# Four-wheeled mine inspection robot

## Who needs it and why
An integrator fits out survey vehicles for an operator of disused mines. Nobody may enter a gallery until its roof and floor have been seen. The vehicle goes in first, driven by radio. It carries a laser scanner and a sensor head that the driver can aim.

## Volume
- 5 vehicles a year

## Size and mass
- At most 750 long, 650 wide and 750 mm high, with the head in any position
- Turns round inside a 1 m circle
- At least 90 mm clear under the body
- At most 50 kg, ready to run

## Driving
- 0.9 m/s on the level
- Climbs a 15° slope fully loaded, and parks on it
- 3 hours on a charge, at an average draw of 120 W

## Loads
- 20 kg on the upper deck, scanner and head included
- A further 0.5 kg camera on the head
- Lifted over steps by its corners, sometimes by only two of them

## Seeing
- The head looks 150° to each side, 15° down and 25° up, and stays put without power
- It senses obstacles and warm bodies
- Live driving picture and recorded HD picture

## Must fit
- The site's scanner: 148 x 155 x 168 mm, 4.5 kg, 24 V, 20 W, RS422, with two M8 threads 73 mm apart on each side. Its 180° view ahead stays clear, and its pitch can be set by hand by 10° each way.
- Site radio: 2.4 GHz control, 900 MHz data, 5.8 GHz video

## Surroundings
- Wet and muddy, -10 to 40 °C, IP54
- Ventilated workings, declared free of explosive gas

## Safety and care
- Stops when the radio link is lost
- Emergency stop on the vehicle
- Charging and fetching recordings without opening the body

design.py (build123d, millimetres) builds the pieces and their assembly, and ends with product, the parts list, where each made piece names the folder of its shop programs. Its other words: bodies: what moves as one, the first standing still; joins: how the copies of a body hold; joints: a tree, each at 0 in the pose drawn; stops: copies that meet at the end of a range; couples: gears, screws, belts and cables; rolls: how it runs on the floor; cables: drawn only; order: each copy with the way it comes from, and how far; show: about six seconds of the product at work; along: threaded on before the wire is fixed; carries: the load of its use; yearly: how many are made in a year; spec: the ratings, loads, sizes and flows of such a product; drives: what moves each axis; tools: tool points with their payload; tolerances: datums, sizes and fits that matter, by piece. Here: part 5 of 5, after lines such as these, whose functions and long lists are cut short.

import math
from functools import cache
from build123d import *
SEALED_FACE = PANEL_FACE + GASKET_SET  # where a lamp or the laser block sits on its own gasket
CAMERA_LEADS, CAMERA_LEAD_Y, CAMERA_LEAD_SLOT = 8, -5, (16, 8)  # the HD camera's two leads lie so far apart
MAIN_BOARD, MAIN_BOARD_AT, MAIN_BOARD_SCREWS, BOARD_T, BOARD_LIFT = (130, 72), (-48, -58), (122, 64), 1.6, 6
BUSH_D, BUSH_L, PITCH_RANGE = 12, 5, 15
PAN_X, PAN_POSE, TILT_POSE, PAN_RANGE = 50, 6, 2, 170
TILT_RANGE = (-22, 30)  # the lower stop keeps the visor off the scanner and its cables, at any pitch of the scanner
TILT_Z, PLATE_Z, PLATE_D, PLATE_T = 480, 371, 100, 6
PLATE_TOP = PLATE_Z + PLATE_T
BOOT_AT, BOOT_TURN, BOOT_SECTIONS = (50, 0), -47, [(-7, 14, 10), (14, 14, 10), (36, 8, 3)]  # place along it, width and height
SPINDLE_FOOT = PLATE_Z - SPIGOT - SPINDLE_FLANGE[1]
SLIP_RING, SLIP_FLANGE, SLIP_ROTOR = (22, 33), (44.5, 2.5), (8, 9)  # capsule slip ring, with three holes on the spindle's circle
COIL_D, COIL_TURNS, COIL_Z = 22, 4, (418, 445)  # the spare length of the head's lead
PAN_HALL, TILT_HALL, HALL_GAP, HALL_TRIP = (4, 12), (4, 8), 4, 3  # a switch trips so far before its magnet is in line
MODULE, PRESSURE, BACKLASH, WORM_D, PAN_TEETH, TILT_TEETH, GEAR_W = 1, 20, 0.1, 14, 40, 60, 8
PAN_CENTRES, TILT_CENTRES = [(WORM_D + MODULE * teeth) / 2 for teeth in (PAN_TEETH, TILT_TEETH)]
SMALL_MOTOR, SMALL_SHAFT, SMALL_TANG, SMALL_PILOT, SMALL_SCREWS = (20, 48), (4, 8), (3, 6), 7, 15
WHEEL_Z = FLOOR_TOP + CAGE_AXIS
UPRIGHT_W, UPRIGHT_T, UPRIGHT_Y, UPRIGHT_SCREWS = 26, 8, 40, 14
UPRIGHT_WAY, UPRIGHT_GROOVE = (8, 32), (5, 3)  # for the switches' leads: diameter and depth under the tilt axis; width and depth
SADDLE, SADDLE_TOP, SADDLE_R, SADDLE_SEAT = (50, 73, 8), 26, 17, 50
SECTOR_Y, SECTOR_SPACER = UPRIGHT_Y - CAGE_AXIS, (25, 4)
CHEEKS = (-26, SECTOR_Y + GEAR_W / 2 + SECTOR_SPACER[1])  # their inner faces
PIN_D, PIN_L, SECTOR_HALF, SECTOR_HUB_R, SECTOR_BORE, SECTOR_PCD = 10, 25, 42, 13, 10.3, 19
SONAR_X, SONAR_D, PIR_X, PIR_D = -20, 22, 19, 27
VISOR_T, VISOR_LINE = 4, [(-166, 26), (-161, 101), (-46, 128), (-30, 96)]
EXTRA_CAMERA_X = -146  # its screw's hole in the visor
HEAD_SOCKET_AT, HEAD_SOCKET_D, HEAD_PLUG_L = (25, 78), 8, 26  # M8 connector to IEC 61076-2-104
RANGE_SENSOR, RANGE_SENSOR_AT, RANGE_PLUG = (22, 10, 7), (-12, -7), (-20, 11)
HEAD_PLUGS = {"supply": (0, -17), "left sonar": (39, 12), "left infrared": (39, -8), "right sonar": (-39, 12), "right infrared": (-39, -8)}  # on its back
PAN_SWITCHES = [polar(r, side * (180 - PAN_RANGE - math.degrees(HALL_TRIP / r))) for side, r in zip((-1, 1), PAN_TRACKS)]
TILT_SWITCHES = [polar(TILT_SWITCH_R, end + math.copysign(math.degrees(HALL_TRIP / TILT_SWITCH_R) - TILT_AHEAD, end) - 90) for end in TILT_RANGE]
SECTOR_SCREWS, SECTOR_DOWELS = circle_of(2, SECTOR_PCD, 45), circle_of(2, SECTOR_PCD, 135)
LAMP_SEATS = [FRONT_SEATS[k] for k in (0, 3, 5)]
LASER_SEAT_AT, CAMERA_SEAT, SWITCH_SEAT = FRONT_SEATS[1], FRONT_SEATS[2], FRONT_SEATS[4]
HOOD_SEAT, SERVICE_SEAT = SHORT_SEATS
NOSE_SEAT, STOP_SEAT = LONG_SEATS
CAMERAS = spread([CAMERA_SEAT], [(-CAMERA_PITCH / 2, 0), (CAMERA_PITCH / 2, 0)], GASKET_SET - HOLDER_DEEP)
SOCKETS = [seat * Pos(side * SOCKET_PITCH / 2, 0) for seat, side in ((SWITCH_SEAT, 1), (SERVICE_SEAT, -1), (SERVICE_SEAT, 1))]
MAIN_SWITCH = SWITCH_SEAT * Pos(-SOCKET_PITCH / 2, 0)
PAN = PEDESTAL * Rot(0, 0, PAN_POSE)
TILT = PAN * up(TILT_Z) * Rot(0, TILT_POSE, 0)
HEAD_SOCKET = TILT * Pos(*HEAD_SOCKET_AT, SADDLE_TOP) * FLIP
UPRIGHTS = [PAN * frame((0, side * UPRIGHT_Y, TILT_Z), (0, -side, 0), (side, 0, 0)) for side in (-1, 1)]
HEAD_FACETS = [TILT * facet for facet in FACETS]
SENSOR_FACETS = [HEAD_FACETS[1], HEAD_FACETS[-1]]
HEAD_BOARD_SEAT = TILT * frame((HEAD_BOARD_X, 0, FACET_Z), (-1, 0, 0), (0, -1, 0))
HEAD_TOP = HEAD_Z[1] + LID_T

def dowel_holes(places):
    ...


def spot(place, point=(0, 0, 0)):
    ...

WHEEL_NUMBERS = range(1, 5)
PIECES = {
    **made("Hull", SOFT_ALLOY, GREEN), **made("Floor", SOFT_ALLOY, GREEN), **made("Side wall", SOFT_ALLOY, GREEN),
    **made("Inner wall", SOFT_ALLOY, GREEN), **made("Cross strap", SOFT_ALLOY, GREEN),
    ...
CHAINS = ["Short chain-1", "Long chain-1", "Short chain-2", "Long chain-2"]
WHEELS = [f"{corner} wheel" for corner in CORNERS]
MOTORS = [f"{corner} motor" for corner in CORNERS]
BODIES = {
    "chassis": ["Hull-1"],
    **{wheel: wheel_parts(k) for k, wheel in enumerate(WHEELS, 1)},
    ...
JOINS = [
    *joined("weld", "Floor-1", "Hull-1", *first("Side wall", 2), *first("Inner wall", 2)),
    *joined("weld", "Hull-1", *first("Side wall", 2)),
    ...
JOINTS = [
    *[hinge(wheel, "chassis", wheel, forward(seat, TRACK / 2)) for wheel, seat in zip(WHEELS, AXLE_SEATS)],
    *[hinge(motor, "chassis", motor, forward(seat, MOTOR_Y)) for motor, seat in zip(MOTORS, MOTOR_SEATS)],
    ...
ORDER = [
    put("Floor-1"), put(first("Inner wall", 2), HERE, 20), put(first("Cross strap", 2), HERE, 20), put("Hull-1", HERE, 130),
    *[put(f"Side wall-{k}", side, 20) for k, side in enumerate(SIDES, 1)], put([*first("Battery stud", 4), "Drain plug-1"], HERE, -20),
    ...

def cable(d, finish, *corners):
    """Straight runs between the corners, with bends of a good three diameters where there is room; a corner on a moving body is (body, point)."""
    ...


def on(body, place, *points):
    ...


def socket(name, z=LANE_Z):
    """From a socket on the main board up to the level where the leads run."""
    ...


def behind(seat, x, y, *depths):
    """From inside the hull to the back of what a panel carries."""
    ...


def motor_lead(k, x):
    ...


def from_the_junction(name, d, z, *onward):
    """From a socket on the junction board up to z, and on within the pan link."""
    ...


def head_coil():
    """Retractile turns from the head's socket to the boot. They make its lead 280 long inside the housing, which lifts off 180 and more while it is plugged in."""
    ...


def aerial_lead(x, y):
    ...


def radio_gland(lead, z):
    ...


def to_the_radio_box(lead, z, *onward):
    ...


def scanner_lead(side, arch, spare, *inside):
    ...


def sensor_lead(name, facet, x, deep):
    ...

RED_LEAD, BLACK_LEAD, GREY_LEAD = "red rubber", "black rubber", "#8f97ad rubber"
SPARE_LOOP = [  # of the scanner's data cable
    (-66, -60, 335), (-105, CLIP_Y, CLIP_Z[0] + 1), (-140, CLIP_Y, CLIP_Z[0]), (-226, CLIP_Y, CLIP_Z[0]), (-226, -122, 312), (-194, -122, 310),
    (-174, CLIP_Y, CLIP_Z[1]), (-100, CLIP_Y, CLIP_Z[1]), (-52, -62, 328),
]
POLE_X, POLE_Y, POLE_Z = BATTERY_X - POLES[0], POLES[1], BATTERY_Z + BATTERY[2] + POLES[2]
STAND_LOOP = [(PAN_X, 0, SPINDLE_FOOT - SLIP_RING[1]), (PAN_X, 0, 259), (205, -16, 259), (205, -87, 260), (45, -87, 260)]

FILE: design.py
# Rails
#   25.6 V, 15 Ah: two batteries in series, each for 30 A and 60 A for ten seconds; 40 A fuse; 6 mm2, with covers on the terminals.
#   25.6 V for the drives: contactor, front and rear motor controller. Each motor has a channel of its own, limited to 8 A, its peak torque, and to 4 A after ten seconds.
#   Fuse block, on the battery: charging socket 10 A, brakes 3 A, main switch 7.5 A. So the robot charges while it is switched off.
#   Fuse block, behind the main switch: converter and scanner regulator 5 A, battery sense 1 A.
#   24 V, 1.2 A from the regulator, also while the batteries are charged at 29.2 V: scanner, 20 W.
#   12 V, 5 A from the converter: main board, 2.5 A at most, behind a 3 A fuse. Each branch that leaves it has a fast fuse of its own, which the converter can blow:
#     head 0.5 A; HD camera 0.5 A; data radio 0.5 A; front lamp and laser 1 A; rear lamps 1 A; driving camera and video transmitter 1 A;
#     stop button, and behind it the contactor's coil and the pan and tilt motors, 1.5 A. So no 2 A way of the slip ring is overloaded.
#     A diode and a capacitor carry controller and receiver through the dip, 30 ms, while a fuse clears.
#   5 V, 0.3 A from the main board's regulator: receiver; over a 0.25 A fuse, encoders and Hall switches. The head board has its own for its sensors.
# What reaches what
#   Wheel motors and their brakes: one channel and one brake output each; 2 x 1.5 mm2 and 2 x 0.25 mm2 to each motor.
#   Stop button: in series with the contactor's coil, the controllers' enable inputs and the two bridges' supply.
#   The brakes are fed over the contactor's auxiliary contact, so they close when it drops, whatever the rolling motors feed back.
#   Charger: a bridge in its plug holds the contactor's coil off, so the robot can't drive away on the lead.
#   Battery sense: the main board reports the pack's voltage over the data radio; at 25 V, a fifth of the charge, it flashes the front lamp for the driver.
#   Stand: one 16-core lead from the main board to the slip ring, whose turning leads go up the liner with bare contacts, then get their plug for the junction board. From there:
#     pan and tilt motors, on a bridge each that limits them to 0.4 A of their 1.2 A stalled: 0.27 N m at the gearbox, 4 N m of pan, 6 N m of tilt,
#       75 N on a finger under the head; motor and encoder share a five-core cable;
#     four Hall switches, which end the travel before the stops; between them the encoders count;
#     head board, which reads the head's sensors, by a three-core cable through the boot to the plug under the head.
#   Receiver: main board, which commands the controllers and stops them when the signal is lost.
#   Scanner data, RS422: ten scans a second at 38.4 kbit/s over the data radio; all 75 at 500 kbit/s to a computer on the service socket, which overrides the radio.
#   HD camera: records while it has power; a USB lead takes its recordings to the capped socket on the service panel, so the hull stays shut.
#   Driving camera: to the video transmitter. Both radios and the receiver have a lead to the aerial, which stands above the guard.
CABLES = [
    cable(5, RED_LEAD, (-POLE_X, -POLE_Y, POLE_Z), (-POLE_X, -POLE_Y, 242), (-POLE_X, -104, 242), (POLE_X, -104, 242), (POLE_X, -POLE_Y, 242), (POLE_X, -POLE_Y, POLE_Z)),
    cable(5, RED_LEAD, (POLE_X, POLE_Y, POLE_Z), (POLE_X, POLE_Y, 243), (130, 81, 243), (113, 81, 243)),
    cable(5, RED_LEAD, (100, 62, 246), (100, 46, 246)),
    cable(5, RED_LEAD, (71, 36, 250), (54, 36, 250)),
    cable(5, BLACK_LEAD, (-POLE_X, POLE_Y, POLE_Z), (-POLE_X, POLE_Y, 250), (-130, 80.5, 250), (-68, 80.5, 250), (-54, 77, 250)),
    *[cable(d, finish, (-18, 81, z), (-18, 100, z), (18, 100, z), (18, 81, z)) for d, finish, z in ((4, RED_LEAD, 257), (4, BLACK_LEAD, 251), (3, BLACK_LEAD, 245))],
    cable(4, RED_LEAD, (100, 10, 243), (100, -27, 243)),
    cable(2.5, RED_LEAD, (90, -27, 249), (90, 10, 249)),
    cable(2.5, RED_LEAD, (71, 42, 257), (54, 42, 257)),
    cable(3, BLACK_LEAD, (44, 31, 249), (44, -31, 249), (71, -31, 249)),
    cable(4.5, BLACK_LEAD, (113, -33, 249), (133, -33, 249), (133, 105, 251), (245, 105, 250), (245, -10, 235), *behind(MAIN_SWITCH, 0, 0, 48, 24.2)),
    cable(4, BLACK_LEAD, (113, -40, 249), (129, -40, 249), (129, -103, 249), (245, -103, 249), (257, 14, 228), *behind(SOCKETS[0], 0, -2, 34, 16.2)),
    cable(2.5, BLACK_LEAD, *socket("charger", 253), (30, -42, 253), (30, -97, 253), (240, -97, 254), (262, 14, 240), *behind(SOCKETS[0], 0, 3, 29, 16.2)),
    cable(2.5, BLACK_LEAD, *socket("battery", 257), (30, -42, 257), (71, -42, 257)),
    cable(4, BLACK_LEAD, (71, -37, 243), (40, -37, 243), (25, -16, 239), (-78, -16, 239), (-78, 23, 243)),
    cable(3, BLACK_LEAD, (-78, 77, 243), (-78, 84, 243)),
    *[motor_lead(k, x) for k, x in zip(WHEEL_NUMBERS, (-21, 7, 21, -7))],
    cable(3.5, BLACK_LEAD, *socket("supply", 259), (-98, 5, 248), (-98, 23, 248)),
    cable(2.5, BLACK_LEAD, *socket("controller", 254), (-36, 5, 254), (-36, 31, 254)),
    cable(2.5, BLACK_LEAD, *socket("coil", 253), (-15, -10, 250), (30, -10, 243), (80, -10, 243), (80, 10, 243)),
    cable(3, BLACK_LEAD, *socket("front lamp", 256), (-125, -46, 256), (-125, 0, 242), (-125, 105, 242), (-244, 105, 222), *behind(LAMP_SEATS[0], 0, 0, 45, -SEALED_FACE)),
    cable(3, BLACK_LEAD, *socket("receiver", 258), (-130, -60, 258), (-130, 0, 247), (-130, 111, 247), (-215, 111, 238), *behind(HOOD_SEAT, 0, 0, 30, 1.2)),
    cable(3, BLACK_LEAD, *socket("left lamp", 255), (10, -113, 249), (200, -113, 249), (246, -108, 240), *behind(LAMP_SEATS[1], 0, 0, 47, -SEALED_FACE)),
    cable(3, BLACK_LEAD, *socket("right lamp", 255), (20, -108, 249), (230, -108, 249), (258, -108, 256), (258, 108, 256), *behind(LAMP_SEATS[2], 0, 0, 31, -SEALED_FACE)),
    cable(2.5, BLACK_LEAD, *socket("laser", 259), (-125, -75, 256), (-130, -102, 249), (-250, -102, 249), (-256, 0, 235), *behind(LASER_SEAT_AT, 0, 0, 31, 11.4)),
    *[cable(3, BLACK_LEAD, *socket(name, 255), (-120, y, 249), (-240, y, 249), (-248, spot(seat, (x, 0, 0))[1], 225), *behind(seat, x, CAMERA_LEAD_Y, 18, 0))
      for name, seat, x, y in zip(("driving camera", "HD camera"), CAMERAS, (0, CAMERA_LEADS / 2), (-107, -113))],
    cable(3.5, BLACK_LEAD, *behind(CAMERAS[1], -CAMERA_LEADS / 2, CAMERA_LEAD_Y, 0, 19), (-243, -108, 240), (-190, -110, 239), (165, -110, 239), *behind(SOCKETS[2], 0, 0, 56, 16.2)),
    cable(4, BLACK_LEAD, *socket("service", 262), (-66, -116, 250), (-20, -116, 240), (150, -116, 240), (185, -109, 245), (208, -108, 226), *behind(SOCKETS[1], 0, 0, 48, 16.2)),
    to_the_radio_box("data radio", 325, (-60, -129.5, 325), (-60, -111, 325)),
    to_the_radio_box("video", 325, (10, -140, 322), (60, -136, 318), (60, -109, 318)),
    cable(3, BLACK_LEAD, *socket("stop", 259), (30, -95, 259), (216, -95, 259), (222, -60, 228), *behind(STOP_SEAT, 0, 0, 50, 36.2)),
    cable(3, BLACK_LEAD, (-75, -111, 338), (-75, -134, 338), radio_gland("data aerial", 338), radio_gland("data aerial", 246), (40, -138, 250), (150, -134, 268), (228, -85, 268), (228, 10, 268), (228, 58, 254), aerial_lead(3, -2)),
    cable(3, BLACK_LEAD, (90, -109, 332), (90, -146, 332), (10, -146, 334), radio_gland("video aerial", 334), radio_gland("video aerial", 256), (40, -132, 258), (150, -129, 268), (222, -83, 268), (222, 10, 268), (222, 58, 254), aerial_lead(-3, -2)),
    cable(3, BLACK_LEAD, aerial_lead(0, 3), (225, 63, 257), (215, 100, 262), (150, 140, 255), (60, 118, 245), (-40, 145, 245), (-150, 120, 245), (-215, 118, 243), *behind(HOOD_SEAT, -10, 0, 24, 1.2)),
    scanner_lead(-1, [(-135, 460), (-123, 424), (-78, 365)], SPARE_LOOP, (-210, -13, 255), (-210, -53, 255), (-120, -45, 266), *socket("scanner", 266)[::-1]),
    scanner_lead(1, [(-133, 466), (-108, 420), (-78, 382)], [(-66, 68, 332)], (-225, 13, 252), (-225, 97, 249), (-112, 97, 249)),
    cable(5, BLACK_LEAD, *socket("stand", 263), *STAND_LOOP[::-1]),
    from_the_junction("slip ring", 4.5, 451, *on("pan", PAN, (0, 0, 451), (0, 0, SPINDLE_FOOT + SLIP_ROTOR[1]))),
    from_the_junction("tilt motor", 3, 412, *on("pan", PAN, (40, 30, 414), (-30, 30, 421), (-62, SECTOR_Y, 420), (-62, SECTOR_Y, TILT_Z - TILT_CENTRES - SMALL_MOTOR[0] / 2))),
    from_the_junction("pan motor", 3, 410, *on("pan", PAN, (22, 30, 404), (-30, 30, 400), (-62, 10, WHEEL_Z), (-62, SMALL_MOTOR[0] / 2 - PAN_CENTRES, WHEEL_Z))),
    *[from_the_junction(name, 1.6, z, *on("pan", PAN, (*switch, z), (*switch, PLATE_TOP + HALL_GAP + PAN_HALL[1]))) for name, z, switch in zip(("pan cw", "pan ccw"), (409, 413), PAN_SWITCHES)],
    *[from_the_junction(name, 1.6, 409, *on("pan", PAN, (38, y, 409), (38, y, 440)), *on("pan", UPRIGHTS[0], (x / 6, -below, UPRIGHT_Y + y), (x / 6, -below, sunk), (x, z, sunk)))
      for name, y, (x, z) in zip(("tilt down", "tilt up"), (-28, -22), TILT_SWITCHES) for below, sunk in [(UPRIGHT_WAY[1] + 2, UPRIGHT_GROOVE[1] / 2 - UPRIGHT_T)]],
    from_the_junction("head", 3.5, COIL_Z[0], *on("pan", PAN, *head_coil(), (*BOOT_AT, 478), (50, 52, 474), (58, 78, 458)),
                      *on("head", HEAD_SOCKET, (0, 0, HEAD_PLUG_L + 26), (0, 0, HEAD_PLUG_L + 2))),
    cable(3.5, BLACK_LEAD, *on("head", HEAD_SOCKET, (0, 0, -10), (0, 0, -24)), *on("head", TILT, (-40, 12, 45)), *on("head", HEAD_BOARD_SEAT, (*HEAD_PLUGS["supply"], -25), (*HEAD_PLUGS["supply"], 0))),
    cable(2, BLACK_LEAD, *on("head", HEAD_BOARD_SEAT, (*RANGE_PLUG, BOARD_T), (*RANGE_PLUG, 17), (*RANGE_SENSOR_AT, 17)), *on("head", HEAD_FACETS[0], (*RANGE_SENSOR_AT, -RANGE_SENSOR[2]))),
    *[sensor_lead(f"{side} {name}", facet, x, deep) for side, facet in zip(("left", "right"), SENSOR_FACETS) for name, x, deep in (("sonar", SONAR_X, 15), ("infrared", PIR_X, 10))],
]

product = {
    "name": "Four-wheeled mine inspection robot",
    "yearly": 5,
    "pieces": PIECES,
    "bodies": BODIES,
    "joins": JOINS,
    "joints": JOINTS,
    "stops": [
        *[{"joint": "scanner pitch", "at": end * PITCH_RANGE, "between": ["Pitch clamp screw-1", "Scanner stand-1"]} for end in (-1, 1)],
        *[{"joint": "tilt", "at": end - TILT_POSE, "between": ["Tilt worm sector-1", "Gear hood-1"]} for end in TILT_RANGE],
    ],
    "couples": [
        *[{"follows": motor, "drive": wheel, "between": [f"Motor sprocket-{k}", f"Axle sprocket-{k}"], "belt": chain} for k, (motor, wheel, chain) in enumerate(zip(MOTORS, WHEELS, CHAINS), 1)],
        {"follows": "pan worm", "drive": "pan", "ratio": -PAN_TEETH, "between": ["Worm-1", "Pan worm wheel-1"]},
        {"follows": "tilt worm", "drive": "tilt", "ratio": -TILT_TEETH, "between": ["Worm-2", "Tilt worm sector-1"]},
    ],
    "rolls": {"along": [-1, 0, 0], "wheels": [[wheel, f"Tyre-{k}"] for k, wheel in enumerate(WHEELS, 1)]},
    "drives": [
        *[{"joint": wheel, "by": [f"Gearmotor-{k}", f"Gearmotor shaft-{k}"], "rated": 8, "peak": 16, "speed": 375, "brake": True} for k, wheel in enumerate(WHEELS, 1)],
        {"joint": "pan", "by": ["Small gearmotor-1", "Small gearmotor shaft-1"], "rated": 2, "peak": 4, "speed": 12},
        {"joint": "tilt", "by": ["Small gearmotor-2", "Small gearmotor shaft-2"], "rated": 3, "peak": 6, "speed": 8},
        {"joint": "scanner mirror", "by": ["Scanner window-1", "Scanner mirror-1"], "rated": 0.01, "peak": 0.03, "speed": 75 * 360},
    ],
    "tools": [{"on": "Visor-1", "at": spot(TILT, (EXTRA_CAMERA_X, 0, HEAD_TOP + VISOR_T)), "payload_kg": 0.5}],
    "tolerances": {  # both pieces have their dowel holes reamed in one set-up with the hole on the tilt axis
        "Saddle": {"datums": [[0, CHEEKS[1], SADDLE_R], [0, CHEEKS[1] + 1, 0]], "features": dowel_holes([(-x, CHEEKS[1] + 1, z) for x, z in SECTOR_DOWELS])},
        "Tilt worm sector": {"datums": [[0, -SECTOR_HUB_R, GEAR_W / 2], [0, 0, 0]], "features": dowel_holes([(x, y, 0) for x, y in SECTOR_DOWELS])},
    },
    "carries": [{"on": ["Deck-1"], "newtons": 200}],
    "cables": CABLES,
    "order": ORDER,
    "show": [
        {"move": {"roll": 500, "scanner mirror": 720}, "seconds": 1.5},
        {"move": {"pan": 90, "tilt": 25, "scanner mirror": 1440}, "seconds": 1.5},
        {"move": {"pan": -100, "tilt": -22, "scanner pitch": -12, "scanner mirror": 2160}, "seconds": 2},
        {"move": {"roll": 0, "pan": 0, "tilt": 0, "scanner pitch": 0, "scanner mirror": 2880}, "seconds": 1.5},
    ],
    "spec": {"grams": 40000, "volts": 25.6, "watts": 120, "ip": 54, "run_hours": 3, "use": "vehicle, outdoor, wet", "celsius": [-10, 40]},
}
